We are a small combat-robot team that wants its first machines in our drivers' hands this season. We need a four-wheeled drum spinner for the 454 g class: a small radio-controlled robot whose spinning drum, at the front, throws its opponent upward. We expect to build four a year, counting rebuilds.

It fights on flat, hard arena floors, among debris, and lands hard after hits. It must travel in our existing case. We already own 2.4 GHz radios, and chargers for 11.1 V lithium packs with XT30 plugs.

Event rules ask that:
- the weapon can be locked in the pits
- one switch, reached from outside, cuts all power
- a power lamp shows
- everything stops when the radio signal is lost

Between bouts we must be able to change a wheel or take out the drum without taking the frame apart.

Cost matters moderately: a middle-priced machine, with money spent where it wins fights. The maker is a general prototype workshop with machining, sheet work, plastic and metal printing, moulding and electronics benches. It also has outside suppliers for castings, heat treatment, coating and catalogue parts.

| Target | Value |
|---|---|
| Mass, ready to fight | at most 454 g |
| Length × width × height, drum turning | at most 175 × 135 × 80 mm |
| Supply | 11.1 V |
| Bout | 3 minutes at 60 W mean |
| Drum speed | 20,200 rpm |
| Drum spin-up | at most 1.5 s |
| Driving speed | at least 1.8 m/s |
| Weapon hit, carried to the floor | 2.2 kN |
| Upward load on any wheel | 100 N |
| Push on the tail | 200 N |
| Sideways load at the top of the frame | 100 N |

**Design reasoning**

**What the brief fixes**

Mass rules this design, so each choice below is weighed against 454 g. The worst load is the weapon's own hit. If it lands at one end of a 12 mm wide tooth, with the drum bearings 57 mm apart, the nearer bearing takes 2,200 × 34.5 / 57 = 1.33 kN.

**Layout and drive**

1. *Two hollow side rails, with the wheels outside them.* A bulkhead, rear wall, bottom plate and lid close the frame into a box that resists twisting. Outer guards for the wheels would need about 8 mm a side, which makes 121 mm into 137 mm, over the limit. The wheels therefore stay exposed, and must be quick to change.

2. *One gearmotor a side, belted to both wheels.* A motor at each wheel would add two units of 27 g and save only some 10 g of belts and pulleys, which is out of class. Each 16 mm gearmotor gives 0.05 N m rated. At a tyre radius of 20.6 mm the two push with 2 × 0.05 / 0.0206 = 4.9 N, against a weight of 4.4 N, so grip is the limit. At 950 rpm under load the robot runs at 99.5 rad/s × 0.0206 m = 2.05 m/s.

3. *Toothed belts, set by sliding the axles.* All pulleys have 24 teeth of 3 mm pitch, and the belts are 159 mm long, so the centres are (159 − 72) / 2 = 43.5 mm apart. Each axle slides 0.4 mm either way, which saves a tensioner. The rear belt runs largely within a channel 4.5 mm deep in the 7 mm rail.

4. *Wheels on fixed sleeves.* One M3 screw clamps two 6 × 10 × 3 bearings, a spacer and a flanged aluminium axle to the rail. With 100 N at the tyre, the flange presses on the nylon with about 9 MPa more, and the outer bearing takes 119 N.

**A drum that hits hard and weighs little**

5. *A nylon drum with metal where the force goes.* The tube is 47 mm across, 46 mm long and 2 mm thick, or 13,000 mm³. In aluminium it would add about 23 g, which the class limit doesn't allow. Its own spin stresses the nylon by only about 2 MPa (1,010 kg/m³ × (47.6 m/s)²).

6. *Two steel teeth on one tie.* A tooth weighs about 8 g. At 2,115 rad/s and a radius of 26 mm it pulls nearly 1 kN, or about 1.1 kN with its screw. A threaded insert in nylon is no place for that. Both teeth are screwed to one 7075 bar, so their pulls cancel. Beside its 9 mm eye the bar keeps 22.5 mm², so the teeth put 49 MPa on it, and its own mass some 14 more. A spigot enters each tooth by 6 mm and takes the prying off the M4 screw.

7. *A dead shaft that ties the rails together.* A turning shaft would need bearings in the nylon rails. Here two 608 bearings sit in aluminium drum caps, and the fixed 8 mm shaft runs from a head in the right rail to a captive nut in the left one. At the hollow end the bending stress is 1,332 N × 6.6 mm / 41.6 mm³ = 211 MPa, against a yield of about 480 for 7075. In steel the shaft would weigh some 16 g more. Aluminium bushes spread the load into the rails at 1,332 / (11 × 5) = 24 MPa; the nylon bears 48.

8. *A round belt from an outrunner.* A toothed belt would pass each hit on to the motor. A 3 mm round belt slips instead, and its pulleys are metal to stand the heat. The motor turns 2,550 rpm/V × 11.1 V = 28,300 rpm unloaded. Pitch radii of 11 and 14 mm make that 22,200 rpm at the drum, which leaves 9 % for losses. At 20 A the drum gets 0.095 N m.

**Getting a hit into the floor**

9. *Feet on the rails.* The rails' front edges stand 1.1 mm above the floor. In a hit the tyres give, and the feet land. A 3 mm strut under the shaft would see 1,332 / 21 = 63 MPa alone, more than the nylon bears, so it is built between two skins that share the load. With the 10 mm of skin between the powder holes, the section is 38 mm² and the stress 35 MPa. The bottom plate hangs as low as the feet, so thicker debris can catch. Driving among it is to be tested; if it jams, the lower front edges need a bevel.

**Power, wiring and the event's rules**

10. *A 0.38 Ah three-cell pack.* It holds 4.2 Wh, and a bout takes 60 W × 0.05 h = 3 Wh. The peak is 20 A for the weapon and 2 A for each gearmotor. The pack gives 34 A and the fuse is 25 A.

11. *One drive board.* It carries the fuse, screw switch, lamp, regulators, channel mixer and both motor bridges. A key turns the switch through a hole in the clear lid, and the lamp shows through it. Mixer and weapon controller are to stop their motors when the signal fails. Battery and weapon leads are 18 AWG, motor phases 20 AWG and gearmotor leads 24 AWG. All end in keyed plugs, and none crosses a moving joint.

12. *A lock pin through the rails' ears.* The 3.8 mm holes lie 29.8 mm from the drum's axis, inside the tooth's path.

**How four a year are made**

- Rails, bulkhead, rear wall, guard, cradles, drum body, drive pulleys, hubs and wheel caps: PA12, printed from powder. It needs no tooling and allows hollow rails, if the powder has holes to leave by. Bearing seats and registers are machined afterwards.
- Drum caps, shaft, axles, bushes, spacers and motor pulley: turned 7075. The tie is 7075 flat bar with turned ends.
- Shaft nut: free-cutting steel, from hexagon bar.
- Teeth: 42CrMo4, milled, hardened, and ground in the bore.
- Motor bracket: 3 mm 5052, laser-cut and bent.
- Bottom plate and lid: routed ABS and polycarbonate sheet.
- Tyres: urethane rubber, cast between open plates round a loose core.
- Battery pads: cut foam. Drive board: a four-layer board from a board house.
- Bought: motors, belts, bearings, battery, strap, switch, receiver, weapon controller, plugs and fasteners.

**Assembly and pit work**

1. Set the inserts. Fit each rail with its bush, gearmotor and cradle, and the left one with the shaft's nut.
2. Mount weapon motor, controller and receiver on the bulkhead.
3. Build the drum and balance it with longer cap screws, filed to weight.
4. Join bulkhead and rear wall to the right rail, then close with the left.
5. Put in the drum from ahead with its belt, then the shaft from the right, then the strut's spacer and screw. To tension the belt, take out the bracket's two screws, draw the bracket back by its eye until the foot drops behind its ledge, and refit the screws.
6. Fit pulleys, toothed belts and wheels. Draw each belt taut, tighten the axle screw and snap on the cap.
7. Fit the bottom plate, then board, battery, guard and lid.

A wheel comes off with its cap and one screw. To take out the drum, first remove the right front wheel, which stands in the shaft's way.

**Check against the brief**

| Target | Verdict |
|---|---|
| 454 g | To be tested; estimated at 450 g (441 g of pieces, 9 g of wire, solder and the like), which is too close to call before weighing |
| 175 × 135 × 80 mm | Met: 158.6 × 121 × 68.3 mm with the drum turning. Whether it fits the team's case is open until we have the case's inner size |
| 11.1 V | Met: 3 × 3.7 V, with an XT30 plug for the chargers. The 2.4 GHz receiver must still be matched to the team's radios, whose protocol we need to know |
| 3 min at 60 W | Met: 3 of 4.2 Wh |
| 20,200 rpm | To be tested; 22,200 unloaded |
| Spin-up 1.5 s | To be tested. An estimated 78 J takes 2 × 78 / (2,115 × 0.095) = 0.8 s at full current; falling voltage will lengthen it |
| 1.8 m/s | Met by calculation: 2.05 m/s at 11.1 V and rated torque |
| 2.2 kN hit | To be tested; the nearer bearing carries 1.33 of its 1.37 kN static rating. The tie's bending under a blow at the tooth's tip has still to be worked out |
| 100 N on a wheel | To be tested; the axle sees about 63 MPa |
| 200 N on the tail | To be tested; the guard is a 1.2 mm ribbed shell that gives |
| 100 N at the frame's top | To be tested, once the bending of the ear and of the rail's skins below it is calculated |
| Lock, switch, lamp, signal loss | Switch and lamp provided. A pin in the ears stops the drum within half a turn, but has still to be added to the bought parts. Signal loss to be tested, once the mixer's firmware is written |
| Wheel and drum changes | Wheel: met. Drum: it comes out with the frame closed, but stretching its belt back on is to be tested |
| Four a year | Met: the only mould, for the tyres, is printed |
| Middle price | Not costed; the parts list must be priced before release |

The trade-offs I accept:
- Only 4 g are spare by estimate, so any repair that adds weight must be weighed.
- The drum bearings have almost no margin in an off-centre hit. This stays open: if tests dent them, caps and shaft must take larger ones.
- Upside down, the robot rests on its ears and guard and can't drive.
- The weapon motor stands on a bracket of 3 mm sheet, which has still to be tested in hard landings.
- Changing a rear belt means drawing off the drive pulley.

design.py (build123d, millimetres) builds the pieces and their assembly, and ends with product, the parts list, where each made piece names the folder of its shop programs. Its other words: bodies: what moves as one, the first standing still; joins: how the copies of a body hold; joints: a tree, each at 0 in the pose drawn; couples: gears, screws, belts and cables; rolls: how it runs on the floor; cables: drawn only; order: each copy with the way it comes from, and how far; show: about six seconds of the product at work; along: threaded on before the wire is fixed; in_place: wound, tied or threaded where it sits; yearly: how many are made in a year; spec: the ratings, loads, sizes and flows of such a product; drives: what moves each axis; tolerances: datums, sizes and fits that matter, by piece. Part 1 of 2:

FILE: design.py
"""Four-wheeled drum spinner for the 454 g combat class.

X runs rearward from the front axle, Z up from the floor, and the left side is -Y.
Chassis pieces are drawn in these directions; round pieces stand on their own Z axis.
"""
from math import acos, atan2, cos, degrees, dist, radians, sin, sqrt, tan

from build123d import *


LEFT, RIGHT = -1, 1
SIDES = (LEFT, RIGHT)
ON_BASE = (Align.CENTER, Align.CENTER, Align.MIN)
UNDER_TOP = (Align.CENTER, Align.CENTER, Align.MAX)

# Axes, as (x, z)
WHEELBASE = 86
TYRE_R = 20.6
REAR = (WHEELBASE, TYRE_R)
DRIVE = (WHEELBASE / 2, 15.1)
DRUM = (-18.8, 35.1)
MOTOR = (30, 36.6)
BELT_L, BELT_PITCH, TEETH = 159, 3, 24  # S3M
BELT_SPAN = (BELT_L - TEETH * BELT_PITCH) / 2
# The axles stand 0.15 further out in their slots, where the belts are taut
AXLES = [(DRIVE[0] + k * sqrt(BELT_SPAN**2 - (TYRE_R - DRIVE[1]) ** 2), TYRE_R) for k in (-1, 1)]

# Rails
HALF = 36  # centre line to a rail's inner face
RAIL_T = 7
GROUND = 1.1
SHEET_T = 1.5
FLOOR = GROUND + SHEET_T
TAIL_R = TYRE_R - FLOOR  # the tail touches deck and floor
FRONT_X = -31.3
NOSE_R = 16.4
EAR = (-10.1, 63.6)
EAR_R = 4.7
EAR_HOLE = 3.8
EAR_FRONT_ANGLE = 50
EAR_BACK_ANGLE = 30
DECK_ANGLE = 10
STEP_X = 18.5
STEP_H = 1.6
PLATE_X = 12.9
CHANNEL_W, CHANNEL_RUNOUT = 28, (36.5, 58)
CHANNEL_DEPTH = 4.5
AXLE_BOSS_D = 13
TENON_L = 2
PLAY = 0.15  # a side, between printed pieces
GRIP = 0.04  # by which a seat in plastic is smaller than what is pressed in
FRONT_RAIL_SCREWS, UPPER_SCREW = [(6.5, 7), (15.5, 17)], (11, 32)  # behind the front wheel
REAR_RAIL_SCREWS = [(80, TYRE_R + k * 8.5) for k in (-1, 1)]  # behind the rear wheel
OUTER_SKIN, INNER_SKIN, RAIL_RIM, RIB_W, STRUT_W = 1.4, 1, 1.6, 1.2, 3
BOX_END, POCKET_END = 19, 78  # ahead of the first a rail is a closed box, behind it an open pocket
POWDER_HOLES = [(-25, 13, 4), (-10, 9, 6), (-11, 20, 4), (-21, 48, 4), (-4, 53, 6), (12, 46, 6), (15.3, 7, 4), (10, 24, 4)]  # x, z, d
SHAFT_BOSS_R, SHAFT_BOSS_L = 9.5, 3

# Bulkhead
BAY_R = 33
BULKHEAD_WALL, WINDOW_RIB = 1.8, 4
BULKHEAD_X = (3, DRUM[0] + BAY_R + BULKHEAD_WALL)
BACK_Z = (28, 43)
BEAM_X, THIN_WALL = 20.5, 1.4
BLOCK_W = 9
BOSS_D, TENON_D, SMALL_BOSS = 8.4, 7, (6, 5.5)
END_PLATE_X = 20
PEDESTAL_Y, PEDESTAL_Z, PEDESTAL_T = (-26, -10), 16, 3
BELT_WINDOW_Y, BELT_SILL, STRUT_Z = -25.5, 20.5, (27.5, 45)
STRUT_SPACER = (7.5, 4)  # diameter, length
FIN_Y, FIN_END = 10, (32, 24)

# Rear wall
WALL_X = (84.5, 86.5)
REAR_BLOCK_X, REAR_BLOCK_TOP = 75.5, 33
WALL_TENONS = [(WALL_X, (FLOOR, 5.5)), (WALL_X, (34.5, 37))]
BLOCK_Y = HALF - BLOCK_W / 2

# Rear guard
GUARD_R = 21.9
GUARD_LIP_ANGLE = 13
GUARD_WALL, GUARD_PLAY = 1.2, 0.25
GUARD_RIBS = (-11, 11)
GUARD_POST_D, GUARD_SEAT_T = 8.2, 2
GUARD_SCREW_Y = BLOCK_Y - 1  # the posts pass the tips of the rear axles' screws

# Bottom plate and lid
PLATE_END = 88
LID_T = 1
LID_S = (-7, 71)  # along the deck, from the step
LID_NOTCH_S, LID_NOTCH_Y, LID_NOTCH_R = 26, -3, 8
LID_TUCK = 4.5  # how far it slides under the guard's lip
LID_SCREWS = [(-2, y) for y in (1.5, 16.5, BLOCK_Y)]
REAR_LID_SCREWS = [(64.6, hand * BLOCK_Y) for hand in SIDES]  # with these the lid closes the frame to a box, which resists twisting
KEY_HOLE_D, LID_KEY_D = 6.5, 10
CORNER_R = 2

# Gearmotors and their cradles
GEARBOX_D, GEARBOX_L = 16, 12.7
CAN_D, CAN_L = 15.5, 19.8
PILOT_D, PILOT_L = 6, 1.5
FACE_PITCH = 11
TAB_PITCH, TAB_L = 11, 2
SHAFT_D = 4
SHAFT_FLAT = 1.5  # axis to flat
CRADLE_Y, CRADLE_T, CRADLE_WALL = 20.5, 5, 1.5
POST_X = (52, 64)

# Belt drive, along the axles from STACK_Y outward
STACK_Y = 39
PULLEY_R, GROOVE_R = 11.08, 1  # S3M
FLANGE_R, FLANGE_T, TRACK_W, LEAD_IN = 12.1, 0.8, 4.5, 0.5
BELT_W, BELT_T = 4, 0.9
REAR_TRACK = FLANGE_T
FRONT_TRACK = REAR_TRACK + TRACK_W + FLANGE_T
RIM_Z = FRONT_TRACK + TRACK_W
SET_SCREW_Z, SET_SCREW_L, SET_NUT_R = 7, 6, 6.2
M3_NUT = (5.5, 2.4)  # ISO 4032: flats, height
WEB_T = 1.2
DISC_D = 25.8

# Wheels
RIM_R = 16.1
CAP_R = 13.3
CAP_HOLES_R, CAP_HOLE_D = 6.2, 2.4
SIDEWALL_R = 19
NOTCHES, NOTCH_W = 48, 1
PANELS, PANEL_ANGLE, SEAM = 4, 30, 0.3
TYRE_W, TYRE_WALL, TREAD_T = 10, 2, 2.4
FACE_Z = 21.5
TYRE_Z = FACE_Z - TYRE_W / 2
RIM_WALL, RIDGE, HUB_R, CAP_SEAT = 1.2, 0.8, 8.7, 0.9
NECK_R, BEAD_R, BEAD_Z = 6.6, 7.4, 13.7
ARM_T, ARM_ANGLE, BARB = 0.8, 30, 0.45
WHEEL_BEARING, WHEEL_INNER_D = (6, 10, 3), 7  # MR106
BEARING_Z = (5.5, 13.5)
HUB_END = BEARING_Z[1] + WHEEL_BEARING[2]
SPACER_D, SPACER_BORE = 7.5, 6.1
SPACER_L = BEARING_Z[1] - BEARING_Z[0] - WHEEL_BEARING[2]
SEAT_FLOAT = 0.3  # the hub's shoulder is shorter than the spacer, so that the screw doesn't load the balls
AXLE_FLANGE_D, AXLE_FLANGE_Z, AXLE_PILOT_Z, AXLE_BORE = 12, (3.3, 4.8), 1.9, 3.8
AXLE_SLIDE = (AXLE_BORE - 3) / 2  # each way, to set a belt
JOURNAL_D, JOURNAL_END = 5.98, HUB_END - 0.3
AXLE_SCREW_L, AXLE_INSERT_FLANGE = 20, (5.7, 0.6)

# Drum
DRUM_R = 23.5
DRUM_SCREW_R = 19.5
DRUM_HEAD_D, DRUM_HEAD_RIM = 7.5, 0.5  # DIN 7991 M4
DRUM_SINK_D = 7.8
DRUM_HEAD_UP = DRUM_HEAD_RIM - (DRUM_SINK_D - DRUM_HEAD_D) / 2
TOOTH_ANGLE = 151
TOOTH_T, TOOTH_TIP = 11.7, 31.2
TOOTH_W, TOOTH_ROOT = 12, 20.5
TOOTH_H = TOOTH_TIP - TOOTH_ROOT
TOOTH_BORE_D, TOOTH_BORE_L, TOOTH_BORE_R = 8.5, 6.5, 0.5
TIE_BAR, TIE_EYE_D, TIE_HOLE_D, TIE_HOLES_PITCH = (11.5, 9), 9, 5, 17
TIE_SPIGOT_D, TIE_SPIGOT_L, TIE_TAP_DEPTH = 8.46, 6, 13.5
TIE_L = 2 * (TOOTH_ROOT + TIE_SPIGOT_L)
DRUM_HALF, DRUM_WALL, DRUM_BOSS_R, SLEEVE_WALL = 23, 2, 3.8, 1.5
DRUM_CAP_T, DRUM_CAP_L, DRUM_WEB, DRUM_HUB_R = 2, 9, 1.2, 12.5
REGISTER_D, SPIGOT_D, SPIGOT_L, SPIGOT_WALL = 30, 29.98, 2, 1.2
DRUM_BEARING, DRUM_INNER_D, DRUM_SEAT_D, DRUM_SHOULDER_D = (8, 22, 7), 12.5, 21.983, 19  # 608; the seat is the middle of 22 N7

# Drum shaft, a shoulder bolt from rail to rail
DRUM_SHAFT_D, DRUM_SHAFT_BORE = 7.98, (5.1, 58)
SHAFT_SEAT_Y = 38.3  # where head and nut bear on the rails
SHAFT_HEAD, SHAFT_KEY = (14, 3), (5, 3)
SHAFT_THREAD, SHAFT_RELIEF = 6, (4.6, 1.5)
SHAFT_NUT = (14, 3.2)  # flats, height
BUSH_D, BUSH_FLANGE, BUSH_FLOOR = 11, (DRUM_INNER_D, 0.75), 1.7
BUSH_SEAT = SHAFT_SEAT_Y - HALF + SHAFT_BOSS_L
HEAD_BUSH_L = BUSH_SEAT - 0.3  # so that the head bears on the rail

# Weapon motor and its drive
BELL_D = 25
EYE_D, EYE_HOLE, EYE_UP = 6, 2.7, 13
MOTOR_Y, MOTOR_L, MOTOR_SCREW_R, MOTOR_SHAFT_L = 7.5, 18, 8, 8.8
CORD_D, CORD_Y = 3, 28.5
CORD_GROOVE_R, CORD_LIP = 1.6, 1
DRUM_PITCH_R, MOTOR_PITCH_R = DRUM_HUB_R + CORD_D / 2, 11
MOTOR_PULLEY_L, MOTOR_PULLEY_WEB, MOTOR_PULLEY_BORE, NUT_RECESS_D = 6, 2, 5.1, 16
PIN_D, PIN_L, PIN_R, PIN_DEPTH = 2, 4, 4.8, 1.9
BRACKET_T, BRACKET_BEND_R, BRACKET_R, FOOT_W, FOOT_L = 3, 4, 11.5, 17, 16.5
FOOT_X = 24.8
FOOT_SCREWS = [(FOOT_X + k * 4.5, -MOTOR_Y - 12) for k in (-1, 1)]
LEAD_R, LEAD_PITCH = 9, 1.6

# Electrics
BATTERY = (16, 51, 20)
PAD = (15, 9, 2)
PAD_Y = 14
BATTERY_AT = (WALL_X[0] - BATTERY[0] / 2, 0, FLOOR + PAD[2])
BATTERY_TOP = BATTERY_AT[2] + BATTERY[2]
BALANCE_PLUG, BALANCE_AT, XH_PITCH = (10.7, 7.5, 4.1), (BATTERY_AT[0], 12, BATTERY_TOP), 2.5  # JST XHP-4
STRAP_W, STRAP_T = 10, 1
BOARD = (23, 69, 1.2)
BOARD_X, BOARD_Z, POWER_HOLE = 55.5, 25.5, 1.9
BOARD_TOP = BOARD_Z + BOARD[2]
SWITCH_SIZE, SWITCH_T, SWITCH_SEAT, SWITCH_PITCH, SWITCH_ROW, SWITCH_KEY_Y, SWITCH_PIN_PITCH = 12.7, 6.5, 5.5, 7.6, 3.6, 2, 4.8
POSTS = {LEFT: POST_X, RIGHT: (POST_X[1] - SWITCH_PITCH, POST_X[1])}  # the right pair takes the switch's screws
BOARD_SCREWS = {hand: [(x - BOARD_X, hand * CRADLE_Y) for x in POSTS[hand]] for hand in SIDES}
PH_PITCH, XT30_PITCH, MR30_PITCH, XT30_L, XT30_F_L = 2, 5, 3.5, 13.1, 8
SWITCH_AT = (sum(POSTS[RIGHT]) / 2 - BOARD_X, CRADLE_Y + SWITCH_ROW)  # these on the board, from its middle
SWITCH_PINS = [(SWITCH_AT[0] + k * SWITCH_PIN_PITCH / 2, SWITCH_AT[1] + SWITCH_ROW) for k in (-1, 1)]
BATTERY_SOCKET_AT = (BOARD[0] / 2 - XT30_L, 0)
WEAPON_SOCKET_AT = (-4, 27.3)
MOTOR_SOCKETS_AT = [(-8, hand * 4) for hand in SIDES]
RECEIVER_SOCKET_AT = (-8.3, 13)
PH_SOCKET_H, PH_PLUG_Z, PH_PLUG_H = 6, 1.5, 6.5
XT30_W, XT30_H, XT30_GRIP, XT30_PLUG_L, CUP_L = 9.9, 5.2, 6, 12.4, 3
XT30_PEGS, XT30_F_PEGS = ([(x, k * 5.5) for k in (-1, 1)] for x in (10, 5))
MR30_W, MR30_BASE, MR30_PLUG_L = 12, 4, 10.5
CONTROLLER, CONTROLLER_AT = (12, 4.5, 23), (26, FIN_Y + 2.25, 3)
CONTROLLER_TOP = CONTROLLER_AT[2] + CONTROLLER[2]
RECEIVER, RECEIVER_AT, SIGNAL_SOCKET_AT = (20, 11, 4), (24.5, 36.5), (-5, 0)

# Fasteners
CLEAR = {2: 2.4, 3: 3.4, 4: 4.5}
INSERTS = {"M2": (2, 3, 4.2), "M3": (3, 4, 6.2), "long M3": (3, 6, 7.7), "M4": (4, 6, 7)}  # thread, length, depth of the hole
KEY, SET_KEY = {2: 1.3, 3: 2, 4: 2.5}, 1.5
CSK_HEAD = 2.24  # ISO 10642: head over thread
FRONT_PLATE_SCREWS = [(17, hand * BLOCK_Y) for hand in SIDES] + [(7.5, 0)]
CRADLE_PLATE_SCREWS = [(POST_X[1], hand * CRADLE_Y) for hand in SIDES]
REAR_PLATE_SCREWS = [(80, hand * BLOCK_Y) for hand in SIDES]
PLATE_SCREWS = FRONT_PLATE_SCREWS + CRADLE_PLATE_SCREWS + REAR_PLATE_SCREWS
FACE_SCREWS = [(DRIVE[0] + k * FACE_PITCH / 2, DRIVE[1]) for k in (-1, 1)]


def polar(centre, r, angle):
    return centre[0] + r * cos(radians(angle)), centre[1] + r * sin(radians(angle))


def slope(a, b):
    return degrees(atan2(b[1] - a[1], b[0] - a[0]))


def deck_z(x, below=0):
    """Height of the sloping deck, or of a plane that lies so far below it."""
    return TYRE_R + (TAIL_R - below) / cos(radians(DECK_ANGLE)) + (WHEELBASE - x) * tan(radians(DECK_ANGLE))


def across(at, out, hand=LEFT, turn=0):
    """A place on a cross axis, `out` from the centre line, with Z pointing to that side and X turned up from rearward."""
    return Plane((at[0], hand * out, at[1]), x_dir=(1, 0, 0), z_dir=(0, hand, 0)).location * Rot(0, 0, -hand * turn)


def under(at, z):
    """A place on a face that looks down."""
    return Pos(at[0], at[1], z) * Rot(180, 0, 0)


def behind(x, y, z):
    """A place on a face that looks rearward, with X across the robot and Y up."""
    return Plane((x, y, z), x_dir=(0, 1, 0), z_dir=(1, 0, 0)).location


def ring_of(r, count=4, start=0):
    return [Pos(*polar((0, 0), r, start + k * 360 / count)) for k in range(count)]


DECK = Pos(STEP_X, 0, deck_z(STEP_X)) * Rot(0, DECK_ANGLE, 0)
FLIP = Rot(180, 0, 0)
UPPER_SCREW_Y = {LEFT: HALF - STRUT_SPACER[1], RIGHT: HALF}
BULKHEAD_INSERTS = {
    "long M3": [across(at, HALF + TENON_L, hand) for hand in SIDES for at in FRONT_RAIL_SCREWS] + [across(UPPER_SCREW, UPPER_SCREW_Y[hand], hand) for hand in SIDES],
    "M2": [under(at, FLOOR) for at in FRONT_PLATE_SCREWS] + [DECK * Pos(*at, -LID_T) for at in LID_SCREWS],
}
WALL_INSERTS = {
    "M3": [across(at, HALF, hand) for hand in SIDES for at in REAR_RAIL_SCREWS] + [behind(WALL_X[1], hand * GUARD_SCREW_Y, TYRE_R) for hand in SIDES],
    "M2": [under(at, FLOOR) for at in REAR_PLATE_SCREWS] + [DECK * Pos(*at, -LID_T) for at in REAR_LID_SCREWS],
}
CRADLE_INSERTS = {hand: [under((POST_X[1], 0), FLOOR)] + [Pos(x, 0, BOARD_Z) for x in POSTS[hand]] for hand in SIDES}
DRUM_INSERTS = [end * Pos(0, 0, DRUM_HALF) * at for end in (Pos(), FLIP) for at in ring_of(DRUM_SCREW_R, start=45)]
LID_KEY_HOLE = ((BOARD_X + SWITCH_AT[0] - STEP_X) / cos(radians(DECK_ANGLE)), SWITCH_AT[1] + SWITCH_KEY_Y)


# ---------------------------------------------------------------- features that several pieces share

def block(xs, ys, zs, mode=Mode.ADD):
    """A box between two x, two y and two z."""
    with Locations((min(xs), min(ys), min(zs))):
        Box(abs(xs[1] - xs[0]), abs(ys[1] - ys[0]), abs(zs[1] - zs[0]), align=Align.MIN, mode=mode)


def outline(points, plane=Plane.XZ):
    with BuildSketch(plane) as sketch:
        with BuildLine():
            Polyline(*points, close=True)
        make_face()
    return sketch.sketch


def turned(points, mode=Mode.ADD):
    """A body of revolution about Z through points (r, z)."""
    revolve(outline(points), Axis.Z, mode=mode)


def blind_hole(d, depth):
    Cylinder(d / 2, depth, align=UNDER_TOP, mode=Mode.SUBTRACT)


def countersunk(d, depth):
    CounterSinkHole(CLEAR[d] / 2, CSK_HEAD * d / 2, depth, counter_sink_angle=90)


def insert_holes(inserts):
    for kind, places in inserts.items():
        d, _, depth = INSERTS[kind]
        with Locations(*places):
            blind_hole(d + 1, depth)


def bar(a, b, wide):
    """A round-ended strip between two points of a sketch."""
    return SlotCenterPoint((Vector(a) + Vector(b)) / 2, b, wide, mode=Mode.PRIVATE)


def hex_socket(z, key, depth):
    with BuildSketch(Plane.XY.offset(z)) as socket:
        RegularPolygon(key / 2, 6, major_radius=False)
    extrude(socket.sketch, amount=-depth, mode=Mode.SUBTRACT)


def belt_teeth(z, wide=TRACK_W):
    """The grooves of one S3M track."""
    with BuildSketch(Plane.XY.offset(z)) as grooves:
        with PolarLocations(PULLEY_R - 0.2, TEETH):
            Circle(GROOVE_R)
    extrude(grooves.sketch, amount=wide, mode=Mode.SUBTRACT)


def cord_groove(pitch_r, z):
    """The groove for the round belt."""
    with BuildSketch(Plane.XZ) as groove:
        with Locations((pitch_r - CORD_D / 2 + CORD_GROOVE_R + CORD_D / 2, z)):
            SlotCenterToCenter(CORD_D, 2 * CORD_GROOVE_R)
    revolve(groove.sketch, Axis.Z, mode=Mode.SUBTRACT)


# ---------------------------------------------------------------- chassis

def rail_outline():
    nose_foot = (FRONT_X, DRUM[1] - sqrt(NOSE_R**2 - (FRONT_X - DRUM[0]) ** 2))
    front, back, deck = 90 + EAR_FRONT_ANGLE, 90 - EAR_BACK_ANGLE, 90 - DECK_ANGLE
    step = (STEP_X, deck_z(STEP_X))
    with BuildSketch() as side:
        with BuildLine():
            Polyline((WHEELBASE, FLOOR), (PLATE_X, FLOOR), (PLATE_X, GROUND), (FRONT_X, GROUND), nose_foot)
            ThreePointArc(nose_foot, polar(DRUM, NOSE_R, 180), polar(DRUM, NOSE_R, front))
            Line(polar(DRUM, NOSE_R, front), polar(EAR, EAR_R, front))
            ThreePointArc(polar(EAR, EAR_R, front), polar(EAR, EAR_R, 90), polar(EAR, EAR_R, back))
            Polyline(polar(EAR, EAR_R, back), polar(step, STEP_H, deck), step, polar(REAR, TAIL_R, deck))
            ThreePointArc(polar(REAR, TAIL_R, deck), polar(REAR, TAIL_R, 0), (WHEELBASE, FLOOR))
        make_face()
    return side.sketch


def rail_rooms(xs):
    """What is hollow in a rail between two x: all but rim, bosses and ribs. A strut under the shaft leads a hit into the floor.."""
    low, high = FRONT_RAIL_SCREWS
    with BuildSketch() as rooms:
        add(offset(rail_outline(), -RAIL_RIM, kind=Kind.INTERSECTION, mode=Mode.PRIVATE))
        with Locations((xs[0], 0)):
            Rectangle(xs[1] - xs[0], EAR[1] + EAR_R, align=Align.MIN, mode=Mode.INTERSECT)
        for a, b, wide in [(DRUM, (DRUM[0] - NOSE_R, DRUM[1]), 2 * SHAFT_BOSS_R), (DRUM, (DRUM[0], GROUND), STRUT_W), (low, (PLATE_X, GROUND), STRUT_W), (DRIVE, REAR, CHANNEL_W + 2 * RIB_W)]:
            add(bar(a, b, wide), mode=Mode.SUBTRACT)
        for a, b in [(DRUM, EAR), (DRUM, UPPER_SCREW), (AXLES[0], low), (AXLES[0], UPPER_SCREW), (low, high), (high, UPPER_SCREW), (DRIVE, (DRIVE[0], EAR[1]))]:
            add(bar(a, b, RIB_W), mode=Mode.SUBTRACT)
        for places, d in (([AXLES[0]], AXLE_BOSS_D), ([low, high], BOSS_D), ([UPPER_SCREW, EAR], TENON_D)):
            with Locations(*places):
                Circle(d / 2 + RIB_W, mode=Mode.SUBTRACT)
    return [room for room in rooms.faces() if room.area > BOSS_D * RAIL_RIM]


def rail():
    """What both rails share, drawn as the left one. The inner face lies at y = 0."""
    with BuildPart() as part:
        with BuildSketch(Plane.XZ):
            add(rail_outline())
            with Locations(EAR):
                Circle(EAR_HOLE / 2, mode=Mode.SUBTRACT)
        extrude(amount=RAIL_T)
        # Rooms between the skins with their powder holes, and the open pockets
        for xs, start in (((FRONT_X, BOX_END), INNER_SKIN), ((BOX_END + RIB_W, POCKET_END), 0)):
            with BuildSketch(Plane.XZ.offset(start)):
                add(rail_rooms(xs))
            extrude(amount=RAIL_T - OUTER_SKIN - start, mode=Mode.SUBTRACT)
        for x, z, d in POWDER_HOLES:
            with Locations(across((x, z), 0, RIGHT)):
                blind_hole(d, INNER_SKIN)
        # Channel for the rear belt, with a boss for the rear axle
        with BuildSketch(Plane.XZ.offset(RAIL_T)):
            add(bar(DRIVE, REAR, CHANNEL_W))
            with Locations(AXLES[1]):
                Circle(AXLE_BOSS_D / 2, mode=Mode.SUBTRACT)
            with Locations((CHANNEL_RUNOUT[0], FLOOR)):  # it runs out bluntly at the lower edge
                Rectangle(CHANNEL_RUNOUT[1] - CHANNEL_RUNOUT[0], 1, align=Align.MIN)
        extrude(amount=-CHANNEL_DEPTH, mode=Mode.SUBTRACT)
        # Seats for the axles' flanges, slots for their pilots, and their inserts from behind
        with Locations(*[across(at, RAIL_T) for at in AXLES]):
            blind_hole(AXLE_BOSS_D + 2 * PLAY, HALF + RAIL_T - STACK_Y - AXLE_FLANGE_Z[0])
        with BuildSketch(Plane.XZ.offset(STACK_Y - HALF + AXLE_PILOT_Z - 0.2)):
            with Locations(*AXLES):
                SlotCenterToCenter(2 * AXLE_SLIDE, JOURNAL_D + 2 * PLAY)
        extrude(amount=RAIL_T, mode=Mode.SUBTRACT)
        with Locations(*[across(at, 0, RIGHT) for at in AXLES]):
            CounterBoreHole(2, AXLE_INSERT_FLANGE[0] / 2 + PLAY, AXLE_INSERT_FLANGE[1], RAIL_T)
        # Boss and seat for the drum shaft's bush
        with Locations(across(DRUM, 0, RIGHT)):
            Cone(SHAFT_BOSS_R + 1, SHAFT_BOSS_R - 1, SHAFT_BOSS_L, align=ON_BASE)
        with Locations(across(DRUM, SHAFT_BOSS_L, RIGHT)):
            blind_hole(BUSH_D - GRIP, BUSH_SEAT)
        # Seat for the gearmotor's pilot, open below so that the motor drops out; behind the pulley
        wide, narrow, deep = PILOT_D / 2 + PLAY, SHAFT_D / 2 + 0.3, PILOT_L - 0.2
        with Locations(across(DRIVE, deep, LEFT) * FLIP):
            CounterSinkHole(narrow, wide, RAIL_T, counter_sink_angle=90)
        half = [(wide, 0), (wide, -deep), (narrow, narrow - wide - deep), (narrow, -RAIL_T)]
        slot = outline(half + [(-x, y) for x, y in half[::-1]], Plane.XY).moved(Pos(DRIVE[0], 0, DRIVE[1]))
        extrude(slot, amount=DRIVE[1], dir=(0, 0, -1), mode=Mode.SUBTRACT)
        # Screws that wheels and pulley cover
        with Locations(*[across(at, RAIL_T) for at in (*FRONT_RAIL_SCREWS, UPPER_SCREW)]):
            countersunk(3, RAIL_T)
        with Locations(*[across(at, RAIL_T - CHANNEL_DEPTH) for at in REAR_RAIL_SCREWS]):
            countersunk(3, RAIL_T)
        with Locations(*[across(at, RAIL_T - CHANNEL_DEPTH) for at in FACE_SCREWS]):
            countersunk(2, RAIL_T)
        # Mortises for the bulkhead, the second one slotted toward the first, and for the rear wall
        low, high = FRONT_RAIL_SCREWS
        with BuildSketch(Plane.XZ):
            with Locations(low):
                Circle(TENON_D / 2 + PLAY)
            with Locations(high):
                SlotCenterToCenter(4 * PLAY, TENON_D + 2 * PLAY, rotation=slope(low, high))
        extrude(amount=TENON_L, mode=Mode.SUBTRACT)
        for xs, zs in WALL_TENONS:
            block((xs[0] - PLAY, xs[1] + PLAY), (0, -TENON_L - 2 * PLAY), (zs[0] - PLAY, zs[1] + PLAY), Mode.SUBTRACT)
    return part.part


def make_left_rail():
    with BuildPart() as part:
        add(rail())
        # The shaft's nut slides in from the nose, under the outer skin
        flats = SHAFT_NUT[0] / 2 + PLAY
        with BuildSketch(Plane.XZ.offset(SHAFT_SEAT_Y - HALF)):
            with Locations(DRUM):
                RegularPolygon(flats, 6, major_radius=False)
                Rectangle(NOSE_R + 1, 2 * flats, align=(Align.MAX, Align.CENTER))
        extrude(amount=SHAFT_NUT[1] + 2 * PLAY, mode=Mode.SUBTRACT)
    return part.part


def make_right_rail():
    with BuildPart() as part:
        add(rail())
        with Locations(across(DRUM, RAIL_T)):  # for the shaft's head
            blind_hole(SHAFT_HEAD[0] + 4 * PLAY, HALF + RAIL_T - SHAFT_SEAT_Y)
        mirror(about=Plane.XZ, mode=Mode.REPLACE)
    return part.part


def make_bulkhead():
    """A shell that follows the teeth's path, with three screw bosses at each end, the motor's pedestal and a fin for its controller."""
    front, back = BULKHEAD_X
    lid = [(x, deck_z(x, LID_T)) for x in (BEAM_X, front)]
    foot, room = (FOOT_X - FOOT_W / 2, FOOT_X + FOOT_W / 2), outline([(front, FLOOR), (BEAM_X, FLOOR), *lid], Plane.XY)
    with BuildPart() as bulkhead:
        with BuildSketch(Plane.XZ):
            with Locations(DRUM):
                Circle(BAY_R + BULKHEAD_WALL)
            with Locations((front, FLOOR)):
                Rectangle(BULKHEAD_WALL, PEDESTAL_Z, align=Align.MIN)
            with Locations((front, BACK_Z[0])):
                Rectangle(back - front, BACK_Z[1] - BACK_Z[0], align=Align.MIN)
            add(outline([*[(x, z - THIN_WALL) for x, z in lid[::-1]], *lid], Plane.XY))
            add(room, mode=Mode.INTERSECT)
        extrude(amount=HALF, both=True)
        for hand in SIDES:
            block((front, END_PLATE_X), (hand * HALF, hand * (HALF - BULKHEAD_WALL)), (FLOOR, BELT_SILL))
        # The pedestal is open below, for the bracket's screws; its ledge takes the belt's pull
        block((front, foot[1]), PEDESTAL_Y, (PEDESTAL_Z - PEDESTAL_T, PEDESTAL_Z))
        block((front, foot[0]), PEDESTAL_Y, (PEDESTAL_Z, PEDESTAL_Z + BRACKET_T))
        for y, way in zip(PEDESTAL_Y, (1, -1)):
            block((front, foot[1]), (y, y + way * THIN_WALL), (FLOOR, PEDESTAL_Z))
        with Locations(*[Pos(*at, PEDESTAL_Z) for at in FOOT_SCREWS]):
            blind_hole(CLEAR[3], PEDESTAL_T)
        block((front, FIN_END[0]), (FIN_Y - THIN_WALL, FIN_Y), (FLOOR, FIN_END[1]))
        with Locations(*BULKHEAD_INSERTS["M2"]):
            Cylinder(SMALL_BOSS[0] / 2, SMALL_BOSS[1], align=UNDER_TOP)
        with Locations(across(DRUM, 0)):
            Cylinder(BAY_R, 2 * HALF, mode=Mode.SUBTRACT)
        # A rib along the round belt's windows
        with BuildSketch(Plane.XZ.offset(-BELT_WINDOW_Y)):
            with Locations(DRUM):
                Circle(BAY_R + 1)
                Circle(BAY_R - WINDOW_RIB, mode=Mode.SUBTRACT)
            add(room, mode=Mode.INTERSECT)
        extrude(amount=-BULKHEAD_WALL)
        # The strut between the round belt's runs ends short of the left rail: with its spacer out, an endless belt passes
        for ys, zs in (((-HALF, BELT_WINDOW_Y), (BELT_SILL, STRUT_Z[0])), ((-HALF, BELT_WINDOW_Y), (STRUT_Z[1], EAR[1])), ((-HALF, -UPPER_SCREW_Y[LEFT]), STRUT_Z)):
            block((front, BEAM_X), ys, zs, Mode.SUBTRACT)
        # Screw bosses; the lower ones end in round tenons, and a gusset leads the pull of the upper ones into the shell
        reach = INSERTS["long M3"][2] + 1
        for hand in SIDES:
            for at in FRONT_RAIL_SCREWS:
                with Locations(across(at, HALF, hand)):
                    Cylinder(BOSS_D / 2, reach - TENON_L, align=UNDER_TOP)
                    Cylinder(TENON_D / 2, TENON_L, align=ON_BASE)
            with Locations(across(UPPER_SCREW, UPPER_SCREW_Y[hand], hand)):
                Cylinder(BOSS_D / 2, reach, align=UNDER_TOP)
                Box(back - UPPER_SCREW[0], BOSS_D, reach, align=(Align.MIN, Align.CENTER, Align.MAX))
            root, toe = hand * (UPPER_SCREW_Y[hand] - reach), hand * (TOOTH_W / 2 + 2)
            gusset = [(UPPER_SCREW[0] - TENON_D / 2, root), (back, root), (back, toe), (back - BULKHEAD_WALL, toe)]
            extrude(outline(gusset, Plane.XY.offset(UPPER_SCREW[1])), amount=BULKHEAD_WALL / 2, both=True)
        ends = bulkhead.edges().group_by(Axis.Y)
        chamfer(ends[0] + ends[-1], 0.3)
        insert_holes(BULKHEAD_INSERTS)
    return bulkhead.part


def make_rear_wall():
    """Carries battery and guard."""
    front, back = WALL_X
    with BuildPart() as wall:
        extrude(outline([(front, FLOOR), (back, FLOOR), (back, deck_z(back, LID_T)), (front, deck_z(front, LID_T))]), amount=HALF, both=True)
        for hand in SIDES:
            block((REAR_BLOCK_X, front), (hand * HALF, hand * (HALF - BLOCK_W)), (FLOOR, REAR_BLOCK_TOP))
        with Locations(*[DECK * Pos(*at, -LID_T) for at in REAR_LID_SCREWS]):
            Box(SMALL_BOSS[0] + 1, SMALL_BOSS[0], SMALL_BOSS[1] + 1, align=UNDER_TOP)
        for xs, zs in WALL_TENONS:
            block(xs, (-HALF - TENON_L, HALF + TENON_L), zs)
        # Slots for the strap
        ys = [BATTERY_AT[1] + hand * (STRAP_W / 2 + 0.5) for hand in SIDES]
        block(WALL_X, ys, (FLOOR, BATTERY_AT[2]), Mode.SUBTRACT)
        block(WALL_X, ys, (BATTERY_TOP, BATTERY_TOP + STRAP_T + 0.5), Mode.SUBTRACT)
        with Locations(*[across(AXLES[1], HALF, hand) for hand in SIDES]):  # room for the tips of the axles' screws
            blind_hole(CLEAR[4], 1)
        insert_holes(WALL_INSERTS)
    return wall.part


def make_rear_guard():
    """Wraps the rails' tails; between them it is a ribbed shell that gives under a hit."""
    apex = polar(REAR, GUARD_R, 90 - DECK_ANGLE)
    heel = (WHEELBASE + sqrt(GUARD_R**2 - (TYRE_R - GROUND) ** 2), GROUND)
    lip = (WALL_X[0], apex[1] - (apex[0] - WALL_X[0]) * tan(radians(GUARD_LIP_ANGLE)))
    seat_r, butt = TAIL_R + GUARD_PLAY, PLATE_END + 2 * PLAY
    seat_foot = (butt, TYRE_R - sqrt(seat_r**2 - (butt - WHEELBASE) ** 2))
    with BuildPart() as guard:
        with BuildSketch(Plane.XZ) as section:
            with BuildLine():
                ThreePointArc(apex, polar(REAR, GUARD_R, 0), heel)
                Polyline(heel, (butt, GROUND), seat_foot)
                ThreePointArc(seat_foot, polar(REAR, seat_r, 0), polar(REAR, seat_r, 90 - DECK_ANGLE))
                Polyline(polar(REAR, seat_r, 90 - DECK_ANGLE), (lip[0], deck_z(lip[0], -GUARD_PLAY)), lip, apex)
            make_face()
        extrude(amount=HALF + RAIL_T, both=True)
        # Hollow between the ribs
        with BuildSketch(Plane.XZ):
            with Locations(REAR):
                Circle(GUARD_R - GUARD_WALL)
            with Locations((WALL_X[1], FLOOR + 2 * PLAY)):
                Rectangle(GUARD_R, lip[1] - 1 - FLOOR, align=Align.MIN, mode=Mode.INTERSECT)
        extrude(amount=HALF, both=True, mode=Mode.SUBTRACT)
        for y in GUARD_RIBS:
            extrude(section.sketch.moved(Pos(0, y, 0)), amount=GUARD_WALL / 2, both=True)
        # Screw posts
        with BuildSketch(Plane.YZ.offset(WALL_X[1])):
            with Locations(*[(hand * GUARD_SCREW_Y, TYRE_R) for hand in SIDES]):
                Circle(GUARD_POST_D / 2)
        extrude(amount=WHEELBASE + GUARD_R - 0.8 - WALL_X[1])
        with Locations(*[behind(WHEELBASE + GUARD_R, hand * GUARD_SCREW_Y, TYRE_R) for hand in SIDES]):
            CounterBoreHole(CLEAR[3] / 2, GUARD_POST_D / 2 - 1, WHEELBASE + GUARD_R - WALL_X[1] - GUARD_SEAT_T, GUARD_R)
    return guard.part


def make_motor_cradle():
    """Holds a gearmotor's tail and carries the drive board, with holes for either side."""
    front, back = POST_X[0] - CRADLE_T / 2, POST_X[1] + CRADLE_T / 2
    with BuildPart() as cradle:
        with BuildSketch(Plane.XZ):
            with Locations(DRIVE):
                Circle(CAN_D / 2 + CRADLE_WALL)
            with Locations((front, FLOOR)):
                Rectangle(back - front, BOARD_Z - FLOOR, align=Align.MIN)
            with Locations((DRIVE[0] - 2, FLOOR)):
                Rectangle(front - DRIVE[0] + 2, DRIVE[1] - FLOOR, align=Align.MIN)
            with Locations((sum(POST_X) / 2 + 0.5, (FLOOR + BOARD_Z) / 2)):
                RectangleRounded(11.5, 12, CORNER_R, mode=Mode.SUBTRACT)
            with Locations(DRIVE):
                Circle(CAN_D / 2 + PLAY, mode=Mode.SUBTRACT)
        extrude(amount=CRADLE_T / 2, both=True)
        chamfer([e for e in cradle.edges().filter_by(GeomType.CIRCLE) if abs(e.radius - CAN_D / 2 - PLAY) < 1e-6], 0.4)
        insert_holes({"M2": CRADLE_INSERTS[LEFT] + CRADLE_INSERTS[RIGHT]})
    return cradle.part


def make_bottom_plate():
    """Runs under the rails; its tongue reaches under the bulkhead. The underside lies at z = 0."""
    wide, tongue = HALF + RAIL_T, HALF - 2 * PLAY - CORNER_R
    half = [(BULKHEAD_X[0], tongue), (PLATE_X + PLAY, tongue), (PLATE_X + PLAY, wide), (PLATE_END, wide)]
    with BuildPart() as plate:
        with BuildSketch() as sketch:
            Polygon(*[(x, -y) for x, y in half], *half[::-1], align=None)
            fillet(sketch.vertices().filter_by_position(Axis.Y, -tongue, tongue), CORNER_R)
        extrude(amount=SHEET_T)
        with Locations(*[under(at, 0) for at in PLATE_SCREWS]):
            countersunk(2, SHEET_T)
        with Locations(*FOOT_SCREWS):  # the way to the motor bracket's screws
            Hole(KEY_HOLE_D / 2)
    return plate.part


def make_lid():
    """Lies flush between the rails, its rear edge under the guard, with a notch for the weapon motor and a hole for the switch's key. The top lies at z = 0."""
    wide = HALF - 2 * PLAY
    with BuildPart() as lid:
        with BuildSketch() as sketch:
            corners = [(LID_NOTCH_S, -wide), (LID_S[1], -wide), (LID_S[1], wide), (LID_S[0], wide), (LID_S[0], LID_NOTCH_Y)]
            Polygon(*corners, (LID_NOTCH_S, LID_NOTCH_Y), align=None)
            fillet([sketch.vertices().sort_by_distance((*at, 0))[0] for at in corners], CORNER_R)
            fillet(sketch.vertices().sort_by_distance((LID_NOTCH_S, LID_NOTCH_Y, 0))[0], LID_NOTCH_R)
        extrude(amount=-LID_T)
        with Locations(*LID_SCREWS, *REAR_LID_SCREWS):
            Hole(CLEAR[2] / 2)
        with Locations(LID_KEY_HOLE):
            Hole(LID_KEY_D / 2)
    return lid.part


# ---------------------------------------------------------------- wheels and their drive

def make_drive_pulley():
    """Two tracks; the outer flange is the disc between the wheels. The set screw lies along +X."""
    middle, top, bore = REAR_TRACK + TRACK_W, RIM_Z + WEB_T, SHAFT_D / 2
    with BuildPart() as pulley:
        turned([(bore, 0.3), (bore + 0.3, 0), (4, 0), (4, RIM_Z), (HUB_R, RIM_Z), (HUB_R, 0), (FLANGE_R, 0), (FLANGE_R, REAR_TRACK),
                (PULLEY_R, REAR_TRACK), (PULLEY_R, middle), (FLANGE_R, middle), (FLANGE_R, FRONT_TRACK), (PULLEY_R, FRONT_TRACK),
                (PULLEY_R, RIM_Z), (DISC_D / 2, RIM_Z), (DISC_D / 2, top), (bore, top)])
        for track in (REAR_TRACK, FRONT_TRACK):
            belt_teeth(track)
        # Slot for the set screw's nut
        slot = M3_NUT[0] / 2 + PLAY
        block((bore + 1, HUB_R + 0.5), (-slot - 1.2, slot + 1.2), (0, RIM_Z))
        with BuildSketch(Plane.YZ.offset(SET_NUT_R)):
            with Locations((0, SET_SCREW_Z)):
                RegularPolygon(slot, 6, major_radius=False, rotation=90)
                Rectangle(2 * slot, SET_SCREW_Z, align=(Align.CENTER, Align.MAX))
        extrude(amount=-M3_NUT[1] - 2 * PLAY, mode=Mode.SUBTRACT)
        with Locations(behind(FLANGE_R, 0, SET_SCREW_Z)):
            blind_hole(CLEAR[3], FLANGE_R)
    return pulley.part


def hub(track, pulley):
    """A rim with its bearing seats, on the given outline of its pulley. With a lead-in in place of an inner flange, it slides into its belt."""
    seat, shoulder, mouth = (WHEEL_BEARING[1] - GRIP) / 2, WHEEL_BEARING[1] / 2 - 0.55, FRONT_TRACK - FLANGE_T
    inner, outer = BEARING_Z[0] + WHEEL_BEARING[2], BEARING_Z[1] - SEAT_FLOAT
    inside, web, ledge = RIM_R - RIM_WALL, RIM_Z + WEB_T, FACE_Z - WEB_T
    bead = TYRE_W / 2 - TYRE_WALL - PLAY
    with BuildPart() as part:
        turned([(seat + 0.3, mouth), *pulley, (RIM_R, RIM_Z), (RIM_R, FACE_Z), (CAP_R, FACE_Z), (CAP_R, ledge), (CAP_R - CAP_SEAT, ledge),
                (CAP_R - CAP_SEAT, ledge - CAP_SEAT), (inside, ledge - CAP_SEAT), (inside, web),
                (NECK_R, web), (NECK_R, BEAD_Z - 0.5), (BEAD_R, BEAD_Z), (BEAD_R, HUB_END),  # the bead that the cap snaps over
                (seat + 0.3, HUB_END), (seat, HUB_END - 0.3), (seat, outer), (shoulder, outer), (shoulder, inner), (seat, inner), (seat, mouth + 0.3)])
        for k in (-1, 1):  # ridges behind the tyre's beads
            turned([(RIM_R, TYRE_Z + k * bead), (RIM_R + RIDGE, TYRE_Z + k * bead), (RIM_R + RIDGE, TYRE_Z + k * (bead - RIDGE)), (RIM_R, TYRE_Z + k * (bead - RIDGE))])
        belt_teeth(track - FLANGE_T, FLANGE_T + TRACK_W)
    return part.part


def make_front_hub():
    low = FRONT_TRACK - FLANGE_T
    return hub(FRONT_TRACK, [(NECK_R, low), (NECK_R, RIM_Z - WEB_T), (HUB_R, RIM_Z - WEB_T), (HUB_R, low), (PULLEY_R - LEAD_IN, low), (PULLEY_R, FRONT_TRACK), (PULLEY_R, RIM_Z)])


def make_rear_hub():
    """Its pulley reaches into the rail's channel, round the axle's boss."""
    high, relief = REAR_TRACK + TRACK_W, AXLE_BOSS_D / 2 + 0.7
    return hub(REAR_TRACK, [(relief, high), (relief, 0), (PULLEY_R - LEAD_IN, 0), (PULLEY_R, REAR_TRACK), (PULLEY_R, high),
                            (FLANGE_R, high), (FLANGE_R, FRONT_TRACK), (HUB_R, FRONT_TRACK), (HUB_R, RIM_Z)])


def make_wheel_cap():
    """Covers the axle's screw. It seats in the rim, and a hook in one of its four holes pulls it out. The face lies at z = 0."""
    inside, tip, catch, end = BEAD_R + 0.1, BEAD_R - BARB, BEAD_Z - FACE_Z, RIM_Z + WEB_T + 2 * PLAY - FACE_Z
    with BuildPart() as cap:
        Cylinder(CAP_R - PLAY, WEB_T, align=UNDER_TOP)
        chamfer(cap.edges().sort_by(Axis.Z)[0], 0.3)
        with PolarLocations(CAP_HOLES_R, 4):
            Hole(CAP_HOLE_D / 2)
        # Four arms snap over the hub's bead
        section = outline([(inside, -WEB_T), (inside, catch), (tip, catch - 0.35), (tip, catch - 0.6), (inside, end), (inside + ARM_T, end), (inside + ARM_T, -WEB_T)])
        arm = revolve(section, Axis.Z, ARM_ANGLE, mode=Mode.PRIVATE)
        with PolarLocations(0, 4, start_angle=45 - ARM_ANGLE / 2):
            add(arm)
    return cap.part


def tyre_room():
    """Section (r, z) of the room inside a tyre, from the middle plane to one side wall."""
    bore, roof, bead = RIM_R + 0.03, TYRE_R - TREAD_T, TYRE_W / 2 - TYRE_WALL
    return [(roof, bead - 0.6), (roof - 0.6, bead), (bore, bead), (bore, TYRE_W / 2)]


def make_tyre():
    side = TYRE_W / 2
    half = tyre_room() + [(SIDEWALL_R - SEAM, side), (SIDEWALL_R, side - 2 * SEAM), (TYRE_R - 0.3, side - 1.1), (TYRE_R, side - 1.6)]
    with BuildPart() as tyre:
        turned(half + [(r, -z) for r, z in half[::-1]])
        # Notches in both shoulders, up to a running rib
        notch = [(SIDEWALL_R + 0.1, side), (SIDEWALL_R + 0.1, side - 1.4), (TYRE_R - 0.6, side - 2.2), (TYRE_R - 0.6, 1), (TYRE_R + 1, 1), (TYRE_R + 1, side)]
        cutter = extrude(outline(notch), amount=NOTCH_W / 2, both=True, mode=Mode.PRIVATE)
        with Locations(Pos(), FLIP), PolarLocations(0, NOTCHES):
            add(cutter, mode=Mode.SUBTRACT)
        # Seams that part the side walls into panels
        seam = [(-SEAM / 2, side), (0, side - SEAM), (SEAM / 2, side)]
        cutter = extrude(outline(seam, Plane.YZ), amount=SIDEWALL_R, dir=(1, 0, 0), mode=Mode.PRIVATE)
        for k in (-1, 1):
            with Locations(Pos(), FLIP), PolarLocations(0, PANELS, start_angle=k * PANEL_ANGLE / 2):
                add(cutter, mode=Mode.SUBTRACT)
    return tyre.part


def make_axle():
    """A flanged sleeve. One screw from outside clamps bearings and flange to the rail."""
    journal, bore, flange, (sole, top) = JOURNAL_D / 2, AXLE_BORE / 2, AXLE_FLANGE_D / 2, AXLE_FLANGE_Z
    with BuildPart() as axle:
        turned([(bore, AXLE_PILOT_Z), (journal - 0.3, AXLE_PILOT_Z), (journal, AXLE_PILOT_Z + 0.3), (journal, sole), (flange, sole), (flange, top),
                (WHEEL_INNER_D / 2, top), (WHEEL_INNER_D / 2, BEARING_Z[0]), (journal, BEARING_Z[0]), (journal, JOURNAL_END - 0.3), (journal - 0.3, JOURNAL_END), (bore, JOURNAL_END)])
    return axle.part


def sleeve(d, bore, length):
    with BuildPart() as part:
        Cylinder(d / 2, length, align=ON_BASE)
        Hole(bore / 2)
    return part.part


def make_wheel_spacer():
    """Between the inner rings."""
    return sleeve(SPACER_D, SPACER_BORE, SPACER_L)


def make_strut_spacer():
    """Between the bulkhead's strut and the left rail."""
    return sleeve(STRUT_SPACER[0], CLEAR[3], STRUT_SPACER[1])


# ---------------------------------------------------------------- drum

def make_drum_body():
    """A tube with a register and four bosses at each end, and a sleeve across it for the tie. The teeth lie along X."""
    with BuildPart() as drum:
        Cylinder(DRUM_R, 2 * DRUM_HALF)
        Hole(DRUM_R - DRUM_WALL)
        # Bosses, open at the back so that a longer screw trims the balance, and the rings that centre the caps
        with Locations(*DRUM_INSERTS):
            Cylinder(DRUM_BOSS_R, INSERTS["M4"][2], align=UNDER_TOP)
        with Locations(Pos(), FLIP), Locations((0, 0, DRUM_HALF)):
            Cylinder(REGISTER_D / 2 + THIN_WALL, SPIGOT_L + 0.5, align=UNDER_TOP)
            blind_hole(REGISTER_D, SPIGOT_L + 0.5)
        # Sleeve and the housings of the teeth
        Box(2 * DRUM_R, TIE_BAR[0] + 2 * SLEEVE_WALL, TIE_BAR[1] + 2 * SLEEVE_WALL)
        with PolarLocations(TOOTH_ROOT + 2, 2):
            Box(8, TOOTH_T + 4, TOOTH_W + 4)
        Cylinder(DRUM_R, 2 * DRUM_HALF, mode=Mode.INTERSECT)
        with PolarLocations(TOOTH_ROOT + TOOTH_H / 2 - PLAY, 2):
            Box(TOOTH_H, TOOTH_T + 2 * PLAY, TOOTH_W + 2 * PLAY, mode=Mode.SUBTRACT)
        Box(2 * DRUM_R, TIE_BAR[0] + 2 * PLAY, TIE_BAR[1] + 2 * PLAY, mode=Mode.SUBTRACT)
        Hole(TIE_EYE_D / 2)  # bored with the first register; a pin through this and the eye centres the tie while its epoxy sets
        insert_holes({"M4": DRUM_INSERTS})
    return drum.part

def drum_cap(hub_r):
    """An end of the drum: bearing seat and spigot run true to each other. The face on the body lies at z = 0."""
    seat, spigot, shoulder, floor = DRUM_SEAT_D / 2, SPIGOT_D / 2, DRUM_SHOULDER_D / 2, DRUM_CAP_L - DRUM_BEARING[2]
    with BuildPart() as cap:
        turned([(shoulder, floor - DRUM_WEB), (spigot - SPIGOT_WALL, floor - DRUM_WEB), (spigot - SPIGOT_WALL, -SPIGOT_L), (spigot - 0.4, -SPIGOT_L),
                (spigot, 0.4 - SPIGOT_L), (spigot, 0), (DRUM_R, 0), (DRUM_R, DRUM_CAP_T), (hub_r, DRUM_CAP_T), (hub_r, DRUM_CAP_L - 0.3), (hub_r - 0.3, DRUM_CAP_L),
                (seat + 0.3, DRUM_CAP_L), (seat, DRUM_CAP_L - 0.3), (seat, floor), (shoulder, floor)])
        with Locations((0, 0, DRUM_CAP_T)), Locations(*ring_of(DRUM_SCREW_R, start=45)):
            CounterSinkHole(CLEAR[4] / 2, DRUM_SINK_D / 2, DRUM_CAP_T, counter_sink_angle=90)
    return cap.part


def make_end_cap():
    return drum_cap(DRUM_HUB_R)


def make_pulley_cap():
    """Of metal, so that the belt may slip in it without loosening the bearing."""
    with BuildPart() as cap:
        add(drum_cap(DRUM_PITCH_R + CORD_LIP))
        cord_groove(DRUM_PITCH_R, CORD_Y - DRUM_HALF)
    return cap.part


def make_tooth():
    """The root lies at z = 0. The tie's spigot fits it closely over most of its height, and takes the prying off the screw."""
    with BuildPart() as tooth:
        Box(TOOTH_T, TOOTH_W, TOOTH_H, align=ON_BASE)
        chamfer(tooth.edges().group_by(Axis.Z)[0], 0.3)  # lead-in
        with Locations((0, 0, TOOTH_H)):
            CounterSinkHole(CLEAR[4] / 2, DRUM_HEAD_D / 2, counter_sink_angle=90)
        with Locations(FLIP):
            CounterSinkHole(TOOTH_BORE_D / 2, TOOTH_BORE_D / 2 + 0.3, TOOTH_BORE_L, counter_sink_angle=90)
        floor = tooth.edges().filter_by_position(Axis.Z, TOOTH_BORE_L - 0.01, TOOTH_BORE_L + 0.01).filter_by(GeomType.CIRCLE)
        fillet(floor.sort_by(SortBy.RADIUS)[-1], TOOTH_BORE_R)
    return tooth.part


def make_tooth_tie():
    """A flat bar on whose shoulders the teeth seat: their pulls cancel, and a hit spreads over the whole sleeve. The dead shaft passes through its eye.."""
    spigot, end, corner = TIE_SPIGOT_D / 2, TIE_L / 2, TIE_BAR[0]
    half = [(0, end), (spigot - 0.4, end), (spigot, end - 0.4), (spigot, TOOTH_ROOT), (corner, TOOTH_ROOT)]
    with BuildPart() as tie:
        Box(TIE_BAR[1], TIE_BAR[0], TIE_L)
        turned(half + [(r, -z) for r, z in half[::-1]], Mode.INTERSECT)
        with Locations(Rot(0, 90, 0)):
            Hole(TIE_EYE_D / 2)
            with GridLocations(TIE_HOLES_PITCH, 0, 2, 1):  # they lighten it, and key its epoxy
                Hole(TIE_HOLE_D / 2)
        with Locations(Pos(), FLIP), Locations((0, 0, end)):
            blind_hole(4, TIE_TAP_DEPTH)
    return tie.part


def make_drum_shaft():
    """A shoulder bolt that goes in through the right rail, and ties it to the nut in the left one.."""
    journal, head, core, crest = DRUM_SHAFT_D / 2, SHAFT_HEAD[0] / 2, SHAFT_RELIEF[0] / 2, SHAFT_THREAD / 2
    top, shoulder, end = -SHAFT_SEAT_Y - SHAFT_HEAD[1], SHAFT_SEAT_Y - BUSH_FLOOR, SHAFT_SEAT_Y + SHAFT_NUT[1]
    with BuildPart() as shaft:
        turned([(0, top), (head - 0.4, top), (head, top + 0.4), (head, -SHAFT_SEAT_Y), (journal, -SHAFT_SEAT_Y), (journal, shoulder - 0.4), (journal - 0.4, shoulder),
                (core, shoulder), (core, shoulder + SHAFT_RELIEF[1]), (crest, shoulder + SHAFT_RELIEF[1]), (crest, end - 0.6), (crest - 0.6, end), (0, end)])
        with Locations(under((0, 0), top)):
            blind_hole(*DRUM_SHAFT_BORE)
        hex_socket(top + SHAFT_KEY[1], *SHAFT_KEY)
    return shaft.part


def make_shaft_nut():
    """Wider than the bush, so that it bears on the rail."""
    return hex_nut(SHAFT_THREAD, *SHAFT_NUT)


def bush(length, floor=0):
    """Spreads the shaft's load in a rail; its flange keeps the drum off the rail. The face on the rail lies at z = 0."""
    bore, outside, (flange, thick) = DRUM_BEARING[0] / 2, BUSH_D / 2, BUSH_FLANGE
    inside = [(bore, floor - length), (SHAFT_THREAD / 2 + 0.2, floor - length), (SHAFT_THREAD / 2 + 0.2, -length)] if floor else [(bore, -length)]
    with BuildPart() as part:
        turned([*inside, (outside - 0.4, -length), (outside, 0.4 - length), (outside, 0), (flange / 2, 0), (flange / 2, thick), (bore + 0.3, thick), (bore, thick - 0.3)])
    return part.part


def make_shaft_bush():
    """The shaft's shoulder clamps its floor to the nut."""
    return bush(BUSH_SEAT, BUSH_FLOOR)


def make_head_bush():
    return bush(HEAD_BUSH_L)


# ---------------------------------------------------------------- weapon drive

def bracket_face():
    """The upright part of the motor bracket, about the motor's axis, down to where the bend begins."""
    low, middle = PEDESTAL_Z + BRACKET_T + BRACKET_BEND_R - MOTOR[1], FOOT_X - MOTOR[0]
    with BuildSketch() as face:
        Circle(BRACKET_R)
        with Locations((0, EYE_UP / 2)):
            SlotCenterToCenter(EYE_UP, EYE_D, rotation=90)
        # The neck
        Polygon((middle - FOOT_W / 2, low), (middle + FOOT_W / 2, low), polar((0, 0), BRACKET_R, -40), polar((0, 0), BRACKET_R, 200), (middle - FOOT_W / 2, low + BRACKET_T), align=None)
        with Locations((0, EYE_UP)):
            Circle(EYE_HOLE / 2, mode=Mode.SUBTRACT)
        Circle(3.5, mode=Mode.SUBTRACT)
        with PolarLocations(MOTOR_SCREW_R, 4, start_angle=45):
            Circle(CLEAR[3] / 2, mode=Mode.SUBTRACT)
        with Locations((-LEAD_R - 2, 0)):  # notch for the motor's leads
            RectangleRounded(7, 3 * LEAD_PITCH + 0.6, 0.8, mode=Mode.SUBTRACT)
    return face.sketch


def bracket_foot():
    """The foot of the motor bracket, from where the bend ends."""
    with BuildSketch() as foot:
        with Locations((FOOT_X - MOTOR[0], -BRACKET_BEND_R)):
            Rectangle(FOOT_W, FOOT_L - BRACKET_BEND_R, align=(Align.CENTER, Align.MAX))
        fillet(foot.vertices().group_by(Axis.Y)[0], CORNER_R)
    return foot.sketch


def make_motor_bracket():
    """The origin is the middle of the motor's seat, and the foot lies under the motor. A hook in the eye stretches the belt until the foot drops behind the bulkhead's ledge."""
    sole, outer = PEDESTAL_Z - MOTOR[1], BRACKET_T + BRACKET_BEND_R
    with BuildPart() as bracket:
        extrude(Plane.XZ * bracket_face(), amount=BRACKET_T, dir=(0, 1, 0))
        extrude(Plane.XY.offset(sole) * bracket_foot(), amount=BRACKET_T, dir=(0, 0, 1))
        with BuildSketch(Plane.YZ.offset(FOOT_X - MOTOR[0])):
            with Locations((-BRACKET_BEND_R, sole + outer)):
                Circle(outer)
                Circle(BRACKET_BEND_R, mode=Mode.SUBTRACT)
                Rectangle(outer, outer, align=(Align.MIN, Align.MAX), mode=Mode.INTERSECT)
        extrude(amount=FOOT_W / 2, both=True)
        with Locations(*[under((x - MOTOR[0], y + MOTOR_Y), sole) for x, y in FOOT_SCREWS]):  # M3
            blind_hole(3, BRACKET_T)
    return bracket.part


def make_motor_pulley():
    """Clamped on the bell by the shaft's nut, and driven by two pins."""
    bore, recess, rim, top = MOTOR_PULLEY_BORE / 2, NUT_RECESS_D / 2, MOTOR_PITCH_R + CORD_LIP, MOTOR_PULLEY_L
    with BuildPart() as pulley:
        turned([(bore, 0), (rim, 0), (rim, top - 0.3), (rim - 0.3, top), (recess + 0.3, top), (recess, top - 0.3), (recess, MOTOR_PULLEY_WEB), (bore, MOTOR_PULLEY_WEB)])
        cord_groove(MOTOR_PITCH_R, CORD_Y - MOTOR_Y - MOTOR_L)
        with PolarLocations(PIN_R, 2):
            Cylinder(PIN_D / 2 - 0.01, MOTOR_PULLEY_WEB, align=ON_BASE, mode=Mode.SUBTRACT)
    return pulley.part


# ---------------------------------------------------------------- electrics

def ph_pins(poles):
    return [(0, (k - (poles - 1) / 2) * PH_PITCH) for k in range(poles)]


def make_drive_board():
    with BuildPart() as board:
        with BuildSketch():
            RectangleRounded(BOARD[0], BOARD[1], CORNER_R)
            with Locations(*BOARD_SCREWS[LEFT], *BOARD_SCREWS[RIGHT]):
                Circle(2.2 / 2, mode=Mode.SUBTRACT)
            with Locations(*SWITCH_PINS):
                Circle(POWER_HOLE / 2, mode=Mode.SUBTRACT)
            for at, pegs in ((Pos(*BATTERY_SOCKET_AT), XT30_PEGS), (Pos(*WEAPON_SOCKET_AT) * Rot(0, 0, 180), XT30_F_PEGS)):
                with Locations(at), GridLocations(0, XT30_PITCH, 1, 2):
                    Circle(POWER_HOLE / 2, mode=Mode.SUBTRACT)
                with Locations(at), Locations(*pegs):
                    Circle(1 / 2, mode=Mode.SUBTRACT)
            for at, poles in [(at, 2) for at in MOTOR_SOCKETS_AT] + [(RECEIVER_SOCKET_AT, 4)]:
                with Locations(at), Locations(*ph_pins(poles)):
                    Circle(0.75 / 2, mode=Mode.SUBTRACT)
        extrude(amount=BOARD[2])
    return board.part


def make_battery_pad():
    with BuildPart() as pad:
        with BuildSketch():
            RectangleRounded(PAD[0], PAD[1], CORNER_R)
        extrude(amount=PAD[2])
    return pad.part


# ---------------------------------------------------------------- bought units

def make_gearmotor():
    """16 mm gearmotor: its face lies at z = 0, with two M2 holes 11 apart and a 6 mm pilot.."""
    tail = -GEARBOX_L - CAN_L
    with BuildPart() as motor:
        turned([(0, tail), (CAN_D / 2 - 0.5, tail), (CAN_D / 2, tail + 0.5), (CAN_D / 2, -GEARBOX_L), (GEARBOX_D / 2, -GEARBOX_L), (GEARBOX_D / 2, 0),
                (PILOT_D / 2, 0), (PILOT_D / 2, PILOT_L - 0.3), (PILOT_D / 2 - 0.3, PILOT_L), (0, PILOT_L)])
        with Locations((0, 0, PILOT_L)):
            blind_hole(SHAFT_D + 0.02, PILOT_L + 6.1)
        with PolarLocations(FACE_PITCH / 2, 2):
            blind_hole(2, 3.5)
        with Locations((0, 0, tail)), GridLocations(0, TAB_PITCH, 1, 2):
            Box(1.6, 0.4, TAB_L, align=UNDER_TOP)
    return motor.part


def make_gearmotor_shaft():
    end = STACK_Y - HALF + RIM_Z + WEB_T
    with BuildPart() as shaft:
        with Locations((0, 0, end)):
            Cylinder(SHAFT_D / 2 - 0.015, end + 6, align=UNDER_TOP)
        block((SHAFT_FLAT, SHAFT_D), (-SHAFT_D, SHAFT_D), (end - 8, end - WEB_T), Mode.SUBTRACT)
    return shaft.part
